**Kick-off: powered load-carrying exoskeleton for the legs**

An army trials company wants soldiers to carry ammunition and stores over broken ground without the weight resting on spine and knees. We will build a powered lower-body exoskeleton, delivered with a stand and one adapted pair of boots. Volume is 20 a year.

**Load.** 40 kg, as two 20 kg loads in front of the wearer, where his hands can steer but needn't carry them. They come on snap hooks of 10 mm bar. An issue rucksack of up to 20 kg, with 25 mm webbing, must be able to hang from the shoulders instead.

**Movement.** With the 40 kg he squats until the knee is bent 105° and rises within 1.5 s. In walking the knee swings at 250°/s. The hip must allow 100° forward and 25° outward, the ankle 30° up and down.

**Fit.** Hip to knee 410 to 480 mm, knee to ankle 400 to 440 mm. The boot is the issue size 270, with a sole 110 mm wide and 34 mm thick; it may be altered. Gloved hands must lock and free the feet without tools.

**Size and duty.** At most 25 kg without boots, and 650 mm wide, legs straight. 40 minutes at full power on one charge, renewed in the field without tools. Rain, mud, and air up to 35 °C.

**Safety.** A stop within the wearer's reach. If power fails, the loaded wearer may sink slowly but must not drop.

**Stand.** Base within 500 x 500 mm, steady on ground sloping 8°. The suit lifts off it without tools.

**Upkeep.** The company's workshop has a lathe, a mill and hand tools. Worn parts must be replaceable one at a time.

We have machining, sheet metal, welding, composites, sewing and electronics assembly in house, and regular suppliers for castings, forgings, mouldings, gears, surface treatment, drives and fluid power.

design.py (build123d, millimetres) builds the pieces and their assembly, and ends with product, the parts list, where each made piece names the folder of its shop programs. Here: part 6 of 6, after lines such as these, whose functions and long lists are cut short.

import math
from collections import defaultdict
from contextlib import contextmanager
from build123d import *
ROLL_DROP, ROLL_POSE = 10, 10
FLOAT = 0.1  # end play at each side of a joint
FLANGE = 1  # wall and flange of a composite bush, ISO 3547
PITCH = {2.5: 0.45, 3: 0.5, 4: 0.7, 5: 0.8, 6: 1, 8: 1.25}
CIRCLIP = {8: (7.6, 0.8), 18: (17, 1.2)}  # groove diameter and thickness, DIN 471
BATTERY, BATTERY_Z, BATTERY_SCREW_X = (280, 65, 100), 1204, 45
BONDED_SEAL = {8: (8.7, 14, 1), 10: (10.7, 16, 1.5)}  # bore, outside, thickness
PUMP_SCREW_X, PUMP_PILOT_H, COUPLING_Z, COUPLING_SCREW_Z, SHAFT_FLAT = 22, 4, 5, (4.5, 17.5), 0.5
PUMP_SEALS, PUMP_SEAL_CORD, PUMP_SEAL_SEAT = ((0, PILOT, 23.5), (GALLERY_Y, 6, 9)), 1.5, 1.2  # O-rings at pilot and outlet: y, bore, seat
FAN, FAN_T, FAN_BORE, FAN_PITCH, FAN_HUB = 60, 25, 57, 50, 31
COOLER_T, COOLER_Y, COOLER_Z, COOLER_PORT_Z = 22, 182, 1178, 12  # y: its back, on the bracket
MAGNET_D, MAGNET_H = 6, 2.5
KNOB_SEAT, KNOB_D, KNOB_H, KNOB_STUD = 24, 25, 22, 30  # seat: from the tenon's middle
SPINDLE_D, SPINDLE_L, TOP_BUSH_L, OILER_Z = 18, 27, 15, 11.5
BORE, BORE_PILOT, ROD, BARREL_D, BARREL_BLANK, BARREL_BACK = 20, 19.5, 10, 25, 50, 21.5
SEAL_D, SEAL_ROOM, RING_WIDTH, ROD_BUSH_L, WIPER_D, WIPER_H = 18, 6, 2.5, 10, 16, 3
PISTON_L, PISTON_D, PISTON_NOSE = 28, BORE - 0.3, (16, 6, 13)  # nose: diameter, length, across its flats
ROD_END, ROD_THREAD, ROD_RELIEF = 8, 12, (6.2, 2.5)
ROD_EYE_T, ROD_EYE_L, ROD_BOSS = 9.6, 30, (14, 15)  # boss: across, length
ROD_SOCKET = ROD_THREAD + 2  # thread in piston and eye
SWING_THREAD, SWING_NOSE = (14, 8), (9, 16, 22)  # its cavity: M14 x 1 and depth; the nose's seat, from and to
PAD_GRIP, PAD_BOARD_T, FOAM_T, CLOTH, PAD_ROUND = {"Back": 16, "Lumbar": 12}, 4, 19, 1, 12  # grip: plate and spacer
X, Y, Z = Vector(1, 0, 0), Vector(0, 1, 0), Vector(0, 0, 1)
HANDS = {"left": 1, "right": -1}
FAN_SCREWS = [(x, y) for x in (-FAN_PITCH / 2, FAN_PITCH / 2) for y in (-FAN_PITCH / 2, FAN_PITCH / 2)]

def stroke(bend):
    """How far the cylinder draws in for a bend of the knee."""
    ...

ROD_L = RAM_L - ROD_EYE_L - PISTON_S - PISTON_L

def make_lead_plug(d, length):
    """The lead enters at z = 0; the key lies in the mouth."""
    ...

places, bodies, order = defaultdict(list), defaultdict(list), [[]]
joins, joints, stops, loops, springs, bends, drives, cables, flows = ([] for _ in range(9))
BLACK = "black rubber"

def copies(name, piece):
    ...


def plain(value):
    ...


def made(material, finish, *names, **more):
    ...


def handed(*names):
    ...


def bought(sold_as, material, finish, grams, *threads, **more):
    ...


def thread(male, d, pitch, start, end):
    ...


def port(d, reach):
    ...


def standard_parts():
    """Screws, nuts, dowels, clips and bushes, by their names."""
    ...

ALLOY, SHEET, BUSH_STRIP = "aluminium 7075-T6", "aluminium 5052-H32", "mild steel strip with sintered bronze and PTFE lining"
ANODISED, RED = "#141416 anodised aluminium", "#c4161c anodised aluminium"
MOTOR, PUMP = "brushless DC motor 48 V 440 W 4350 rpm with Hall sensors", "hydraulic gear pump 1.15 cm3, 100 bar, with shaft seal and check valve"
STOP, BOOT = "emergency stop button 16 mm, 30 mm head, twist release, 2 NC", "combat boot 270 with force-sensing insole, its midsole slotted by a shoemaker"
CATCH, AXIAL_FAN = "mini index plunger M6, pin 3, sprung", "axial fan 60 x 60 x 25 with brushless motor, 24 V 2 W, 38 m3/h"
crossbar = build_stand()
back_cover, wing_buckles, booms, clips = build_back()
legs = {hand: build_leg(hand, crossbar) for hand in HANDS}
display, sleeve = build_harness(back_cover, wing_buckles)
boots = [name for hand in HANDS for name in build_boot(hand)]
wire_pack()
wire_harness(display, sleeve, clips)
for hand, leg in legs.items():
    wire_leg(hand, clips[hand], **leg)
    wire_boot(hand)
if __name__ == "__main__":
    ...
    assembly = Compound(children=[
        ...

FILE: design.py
        *copies("Service plug", make_lead_plug(14, 38)),  # Service plug
        *copies("Foot plug", make_lead_plug(10, 48)),  # Foot plug
        *copies("Boot plug", make_lead_plug(9, 40)),  # Boot plug
    ])

    stride = lambda lead, trail: {f"{lead} hip flexion": 55, f"{lead} knee cylinder": stroke(70), f"{lead} ankle flexion": 12,
                                  f"{trail} hip flexion": -10, f"{trail} knee cylinder": stroke(18), f"{trail} ankle flexion": -12}
    both = lambda **angles: {f"{hand} {joint.replace('_', ' ')}": angle for hand in HANDS for joint, angle in angles.items()}

    product = plain({
        "name": "LEXO 2.5 hydraulic lower-body exoskeleton",
        "yearly": 20,
        "pieces": {
            **made("mild steel S235", "#d4d6d8 paint", "Stand tie", "Stand rail"),
            **made("mild steel S235", "black paint", "Stand post", "Stand saddle"),
            **made(ALLOY, ANODISED, "Crossbar", "Shoulder yoke", "Boom", "Boom head", "Rope guide", "Rope grip", "Valve block", "Blade clamp", "Shank bar", "Knee stop", "Shank clamp",
                   "Latch link", "Barrel", "Swing block", "Gland", "Gland cap", "Encoder cover", *handed("Boom foot", "Hip arm", "Hip block", "Thigh beam", "Thigh stay", "Shank", "Foot link")),
            **made("aluminium 6061-T6", ANODISED, "Spine rail", "Spine plate", "Back board", "Grip plate", "Tank", "Cuff mount", "Knee pad", "Ankle shield", "Display bezel",
                   "Hip cover", "Boom cover"),
            **made(ALLOY, RED, "Strap bracket"),
            **made("aluminium 6061-T6", RED, "Nose plate", "Hose clamp", *handed("Upper guard", "Lower guard")),
            **made("aluminium 6061-T6", "aluminium", "Display case"),
            **made(SHEET, ANODISED, "Pack cover", "Battery tray", "Cooler bracket"),
            **made("structural steel S355", "zinc steel", "Sole plate"),
            **made("alloy steel 42CrMo4", "blackened steel", "Swing pin", "Anchor pin", "Lever pin", "Hip yoke", "Thigh blade", "Ankle spindle", "Boot stud"),
            **made("phosphor bronze", "#cdbf9c bronze", "Ankle cross"),
            **made(ALLOY, "#46464b anodised aluminium", "Latch paddle"),
            **made("alloy steel 42CrMo4", "brass", "Ankle pin"),
            **made("stainless steel 316", "stainless steel", "Hip pin", "Knee pin"),
            **made("alloy steel 42CrMo4", "chrome", "Piston rod", threads=[thread(True, ROD_END, 1.25, (0, 0, z - way * 2.5), (0, 0, z - way * ROD_THREAD)) for z, way in ((0, 1), (ROD_L, -1))]),
            **made("phosphor bronze", "bronze", "Piston", threads=[thread(False, ROD_END, 1.25, (0, 0, PISTON_L), (0, 0, PISTON_L - ROD_SOCKET))]),
            **made(ALLOY, ANODISED, "Rod eye", threads=[thread(False, ROD_END, 1.25, (0, 0, -ROD_EYE_L), (0, 0, ROD_SOCKET - ROD_EYE_L))]),
            **made("spring steel", "steel", "Hip spring"),
            **made("rubber NBR", BLACK, "Tank gasket", "Lead seal", "Guard grommet"),
            **made("rubber", BLACK, "Hip buffer"),
            **made("foam", "#19191b foam", "Case gasket"),
            **made("phenolic laminate", "brown plastic", "Insulator"),
            **made("FR4", "green", "Main board", "Encoder board"),
            **made("PETG", "black plastic", "Display mount"),
            **made("ABS", "black plastic", "Board case"),
            **made("PP", "#161a26 plastic", "Cuff shell"),
            **made("PP", "black plastic", "Lumbar board"),
            **made("foam", "#19191b foam", "Back foam"),
            **made("fabric", "#19191b fabric", "Cuff pad", "Belt pad", "Belt lining", *handed("Shoulder pad", "Pad lining")),  # knitted spacer mesh
            **made("fabric", "#19191b fabric", "Back cover", "Cuff strap", "Cuff keeper", "Cuff sleeve", "Strap keeper"),
            **made("fabric", "#2e2e31 fabric", "Lifter loop"),  # woven polyester tape
            **made("fabric", "#2e2e31 fabric", *handed("Shoulder strap", "Lifter strap")),
            **made("fabric", "#58595c fabric", "Belt web", *handed("Belt end", "Side strap")),
            **standard_parts(),
            **{f"Circlip {d}": bought(f"shaft circlip DIN 471 {d} x {thick}", "spring steel", "blackened steel", d / 25, flexible=True) for d, (_, thick) in CIRCLIP.items()},
            "Tapping screw": {"bought": "TAPPING 2.9x9.5"},
            "Clinch nut": {"bought": "CLINCH M4"},
            "Wave washer": {"bought": "DIN137 M4"},
            "Magnet": {"bought": f"MAGNET {MAGNET_D}x{MAGNET_H}"},  # magnetised across its diameter
            "Piston seal": bought("double-acting piston seal 20 x 15.1 x 2.2, polyurethane, 250 bar", "TPU", "blue rubber", 0.3),
            "Guide ring": bought("guide ring 20 x 17 x 4, filled PTFE, split", "PTFE", "brown plastic", 0.9, flexible=True),
            "Rod wiper": bought("press-in rod wiper 10 x 16 x 3, polyurethane", "TPU", "blue rubber", 0.6),
            "Rod bush": bought(f"wrapped composite bush {ROD} x {ROD + 2 * FLANGE} x {ROD_BUSH_L}", BUSH_STRIP, "grey steel", 2.5),
            **{f"Bonded seal M{d}": bought(f"bonded seal M{d}, {bore} x {outside} x {thick}, nitrile, 400 bar", "zinc steel", "zinc steel", round(thick * d / 15, 1)) for d, (bore, outside, thick) in BONDED_SEAL.items()},
            "Gland seal": {"bought": "ORING 17x2", "material": "rubber NBR"},
            **{name: {"bought": f"ORING {bore}x{PUMP_SEAL_CORD}", "material": "rubber NBR"} for name, (_, bore, _) in zip(("Pilot seal", "Outlet seal"), PUMP_SEALS)},
            "Star knob": bought(f"star knob {KNOB_D} with steel hub and stud M6 x {KNOB_STUD}, DIN 6336", "steel", "black plastic", 16, thread(True, 6, 1, (0, 0, 0), (0, 0, -KNOB_STUD))),
            "Thumb screw": bought("knurled thumb screw M6 x 12, flat, head 24 x 5", "stainless steel", "stainless steel", 20, thread(True, 6, 1, (0, 0, 0), (0, 0, -12))),
            **{f"Spacer M4x{lift}": bought(f"aluminium round spacer M4 x {lift}, plain, outside 8", "aluminium", "aluminium", 1) for lift in (9, 10)},
            "Spacer M3x6": bought("aluminium round spacer M3 x 6, plain, outside 6", "aluminium", "aluminium", 0.3),
            "Grommet": bought("push-in tapered grommet, 12 mm hole, 8 mm bore", "rubber", BLACK, 0.8, flexible=True),
            "Display grommet": bought("push-in tapered grommet, 6.5 mm hole, 4 mm bore", "rubber", BLACK, 0.2, flexible=True),
            "Edge trim": bought("rubber grommet strip for 1.5 mm sheet", "rubber", BLACK, 1.5),
            "Plain bush": bought(f"wrapped composite bush {SPINDLE_D} x {SPINDLE_D + 2 * FLANGE} x {TOP_BUSH_L}", BUSH_STRIP, "grey steel", 6.6),
            "Cable wrap": bought("cloth harness tape 16 mm", "fabric", "#38383b fabric", 2),
            "Spring anchor": bought("grooved pin with neck DIN 1469, 4 x 16", "steel", "zinc steel", 1.5),
            "Rope stop": bought("swaged stop sleeve for 4 mm rope", "copper", "copper", 2.3),
            "Lever catch": bought(CATCH, "stainless steel", "stainless steel", 3, thread(True, 6, 1, (0, 0, 0), (0, 0, -5.5))),
            "Lever catch pin": bought(CATCH, "stainless steel", "black plastic", 3),
            "Rail plug": bought("ribbed blanking plug 16 mm", "LDPE", "black plastic", 0.8),
            "Lead sleeve": bought("corrugated sleeve for a 4 mm lead, 80 long", "rubber", "grey rubber", 5),
            "Hook tape": bought("sew-on hook tape 38 mm", "fabric", "#19191b fabric", 0.5),
            "Back piping": bought("covered piping cord 5 mm", "fabric", "#19191b fabric", 8),
            **{name: bought("covered foam piping cord 10 mm", "fabric", "#19191b fabric", 16) for name in ("Belt binding", *handed("Pad binding"))},
            "Ankle buffer": bought("cellular polyurethane spring rod 8 mm, its end faced with self-adhesive PTFE film", "foam", "#19191b foam", 0.3),
            "Rod seal": bought("hydraulic rod seal 10 x 18 x 5, polyurethane u-cup, 400 bar", "TPU", "blue rubber", 0.8),
            "Gallery plug": bought("hexagon socket taper plug M8 x 1, precoated with thread sealant", "steel", "zinc steel", 1.8, port(8, 6)),
            "Banjo": bought("banjo hose end DN4 with bolt M8 x 1 and bonded seals", "steel", "blackened steel", 16, port(8, 5)),
            "Oil filter": bought("in-line return filter 25 micron with reverse check, M8 x 1, crimped hose tail DN4", "stainless steel", "stainless steel", 42, port(8, 6)),
            "Accumulator": bought("piston accumulator 25 cm3, 100 bar, M8 x 1", "steel", "black paint", 190, port(8, 6)),
            "Relief valve": bought("cartridge relief valve 90 bar, 6 l/min, M10 x 1, nose inlet, side outlet, with an O-ring on its nose", "steel", "zinc steel", 38, port(10, 9)),
            "Pressure sensor": bought("pressure transducer 0 to 100 bar, 5 V, M10 x 1", "stainless steel", "stainless steel", 30, port(10, 9)),
            "Oil thermistor": bought("screw-in thermistor NTC 10k, M4", "brass", "brass", 3, thread(True, 4, 0.7, (0, 0, 0), (0, 0, -5))),
            "Load sensor": bought("sandwich plate with two pressure transducers 0 to 100 bar, 5 V, on A and B, with face seals", "aluminium", "aluminium", 65),
            "Swing valve": bought("solenoid cartridge valve 2/2, normally closed, tight both ways, 24 V 5 W, 12 l/min, 210 bar, M14 x 1, with its O-rings", "steel", "black paint", 85,
                                  port(SWING_THREAD[0], SWING_THREAD[1] - 1.5)),
            "Transfer banjo": bought("banjo hose end DN6 with bolt M10 x 1 and bonded seals", "steel", "blackened steel", 28, port(10, 5)),
            "Hose end": bought("straight hose end DN6 with swivel stud M10 x 1 and face seal", "steel", "blackened steel", 22, port(10, 5)),
            "Oil cooler": bought("bar-and-plate oil cooler 60 x 60 x 22, 5 W/K, 16 bar, ports M8 x 1", "aluminium", "aluminium", 95,
                                 *[thread(False, 4, 0.7, (x, y, 0), (x, y, -9)) for x, y in FAN_SCREWS],
                                 *[thread(False, 8, 1, (s * FAN / 2, COOLER_PORT_Z, -COOLER_T / 2), (s * (FAN / 2 - 7), COOLER_PORT_Z, -COOLER_T / 2)) for s in (-1, 1)]),
            "Fan frame": bought(AXIAL_FAN, "PBT-GF30", "black plastic", 38),
            "Fan rotor": bought(AXIAL_FAN, "PBT-GF30", "dark grey plastic", 26),
            "Bladder": bought("nitrile tank bladder 75 cm3, charged with nitrogen to 1.5 bar, with sealed valve stud M8 x 1", "rubber NBR", BLACK, 24, port(8, 6)),
            "Knee valve": bought("direct-drive proportional valve 4/3, 24 V 12 W, 7 l/min, centre with A throttled and B open to tank, with face seals", "steel", "black paint", 290),
            "Motor case": bought(MOTOR, "aluminium", ANODISED, 610),
            "Motor rotor": bought(MOTOR, "steel", "steel", 250),
            "Pump body": bought(PUMP, "aluminium", "aluminium", 190),
            "Pump shaft": bought(PUMP, "steel", "steel", 24),
            "Coupling": bought("jaw coupling 16 mm, bores 6 and 8, 4 N m peak", "aluminium", "aluminium", 9, *[thread(False, 3, 0.5, (0, 8, z), (0, r, z)) for z, r in zip(COUPLING_SCREW_Z, (3, 4))]),
            "Set screw": {"bought": "ISO4026 M3x4"},
            "Set screw M4x8": {"bought": "ISO4026 M4x8"},
            "Motor drive": bought("brushless servo drive 48 V, 15 A, 30 A peak, CAN", "aluminium", "black plastic", 170),
            "Converter": bought("DC-DC converter 36-75 V to 24 V 50 W, fused", "aluminium", "black plastic", 70),
            "Contactor": bought("sealed DC contactor, 2 poles, 60 V 40 A, coil 24 V", "plastic", "black plastic", 80),
            "Battery": bought("lithium-ion battery pack 48 V 8.4 Ah with protection, thermistor, switch and 30 A fuse", "plastic", "#1b1b1d plastic", 2700,
                              *[thread(False, 6, 1, (x, 0, 0), (x, 0, 13)) for x in (-BATTERY_SCREW_X, BATTERY_SCREW_X)]),
            "Stop button": bought(STOP, "PA6", "yellow plastic", 5, thread(True, 16, 1, (0, 0, 0), (0, 0, -9.5))),
            "Stop button head": bought(STOP, "PA6", "red plastic", 8),
            "Stop button nut": bought(STOP, "PA6", "black plastic", 1, thread(False, 16, 1, (0, 0, -6), (0, 0, -2))),
            "Stop button contacts": bought(STOP, "PA6", "black plastic", 9),
            "Stop button guard": bought("guard cup for a 16 mm emergency stop button", "PA6", "black plastic", 9),
            "Screen": bought("touch display module 2.8 inch, serial, 5 V", "glass", "#2c2c30 plastic", 32),
            "Tee nut": bought("ribbed press-in tee nut M4, 14 mm flange", "steel", "zinc steel", 1.5, thread(False, 4, PITCH[4], (0, 0, FLOAT - PAD_BOARD_T), (0, 0, 1))),
            "Slider": bought("webbing slider 25 mm", "acetal", "black plastic", 3),
            "Lifter buckle": bought("ladder buckle 25 mm", "acetal", "black plastic", 4),
            "Web clip": bought("webbing end clip 38 mm", "acetal", "black plastic", 3, flexible=True),
            "Anchor plate": bought("webbing anchor plate 38 mm, for an M4 screw", "steel", "blackened steel", 29),
            "Frame buckle": bought("harness buckle 38 mm with adjusting bar", "steel", "zinc steel", 38),
            "Release buckle": bought("side-release harness buckle 38 mm with adjusting bar", "aluminium", ANODISED, 42),
            "Buckle tongue": bought("belt buckle tongue 38 mm", "steel", "blackened steel", 34),
            "Buckle socket": bought("belt buckle socket 38 mm, with spring catch", "steel", "blackened steel", 55),
            "Battery plug": bought("push-pull power plug, 2 poles, 30 A, keyed", "TPU", "black plastic", 14),
            "Service plug": bought("push-pull circular plug, 8 poles, keyed", "brass", "chrome", 22),
            "Foot plug": bought("overmoulded cable socket M8, 4 poles, keyed", "TPU", "black plastic", 5),
            "Boot plug": bought("overmoulded cable plug M8, 4 poles, keyed", "TPU", "black plastic", 5),
            **{name: bought(BOOT, "rubber", BLACK, 450) for name in handed("Boot sole")},
            "Boot upper": bought(BOOT, "leather", "#1d1d20 leather", 360),
            "Boot insole": bought(BOOT, "foam", "grey foam", 50),
            **{name: bought(BOOT, "brass", "#77787c nickel", 0.6) for name in ("Boot eyelet", "Boot hook")},
            "Boot lace": bought(BOOT, "fabric", "#c9ced6 fabric", 10),
        },
        "bodies": bodies,
        "joins": joins,
        "joints": joints,
        "stops": stops,
        "loops": loops,
        "springs": springs,
        "bends": bends,
        "drives": drives,

        # 48 V, 30 A peak: battery -> contactor -> motor drive -> pump motor, and battery -> converter, all in single cores of 4 mm2; the Hall sensors have their own lead.
        # 24 V, 2 A: converter, fed ahead of the contactor -> main board -> fan, and -> stop button -> contactor coil, both knee valves and both swing valves, each switched on the board.
        # 5 V, 1 A and 3.3 V, 0.3 A: regulators on the main board -> display, pressure and load sensors, controller; each leg's encoders and insole sensors have a current-limited 3.3 V of their own.
        # Inputs: hip encoder, knee encoder, three insole sensors and both cylinder pressures of each leg, supply pressure and oil temperature, each by its own lead. CAN: motor drive and service plug.
        # The stop button drops the contactor, centres the knee valves and shuts the swing valves, which leaves the knees damped, not locked.
        # Oil, in DN4 hose: pump -> knee valves -> cylinders, and back through filter and cooler to the charged tank. The swing valve on each barrel lets a swinging knee run free.
        # Relief, drilled in the block: pressure gallery -> the relief valve's nose, and its side -> tank.
        # But for the 48 V cores, each lead has all its cores in one jacket; its board plug is not drawn
        "cables": cables,
        "order": order[0],
        "tools": [{"on": f"Rope grip-{k}", "at": eye, "payload_kg": 20} for k, eye in enumerate(booms.values(), 1)],
        "beside": boots,
        "show": [{"move": {**stride("left", "right"), "pump": 1440}, "seconds": 1.2},
                 {"move": {**stride("right", "left"), "pump": 2880}, "seconds": 1.2},
                 {"move": {**stride("left", "right"), "pump": 4320}, "seconds": 1.2},
                 {"move": {**both(hip_flexion=100, knee_cylinder=stroke(115), ankle_flexion=30, hip_abduction=14, hip_rotation=12, ankle_rotation=8), "left ankle roll": ROLL_POSE - 8, "right ankle roll": -ROLL_POSE - 8,
                           "pump": 5760}, "seconds": 1.3},
                 {"move": {**both(hip_flexion=0, knee_cylinder=0, ankle_flexion=0, hip_abduction=0, hip_rotation=0, ankle_roll=0, ankle_rotation=0), "pump": 7200}, "seconds": 1.3}],
        "spec": {"grams": 40200,
                 "volts": 48, "watts": 500, "flows": flows,
                 "loads": [load for k in (1, 2) for load in ({"in": f"Barrel-{k}", "bar": 90}, {"on": f"Rope guide-{k}", "newtons": 200, "way": -Z})]},
    })
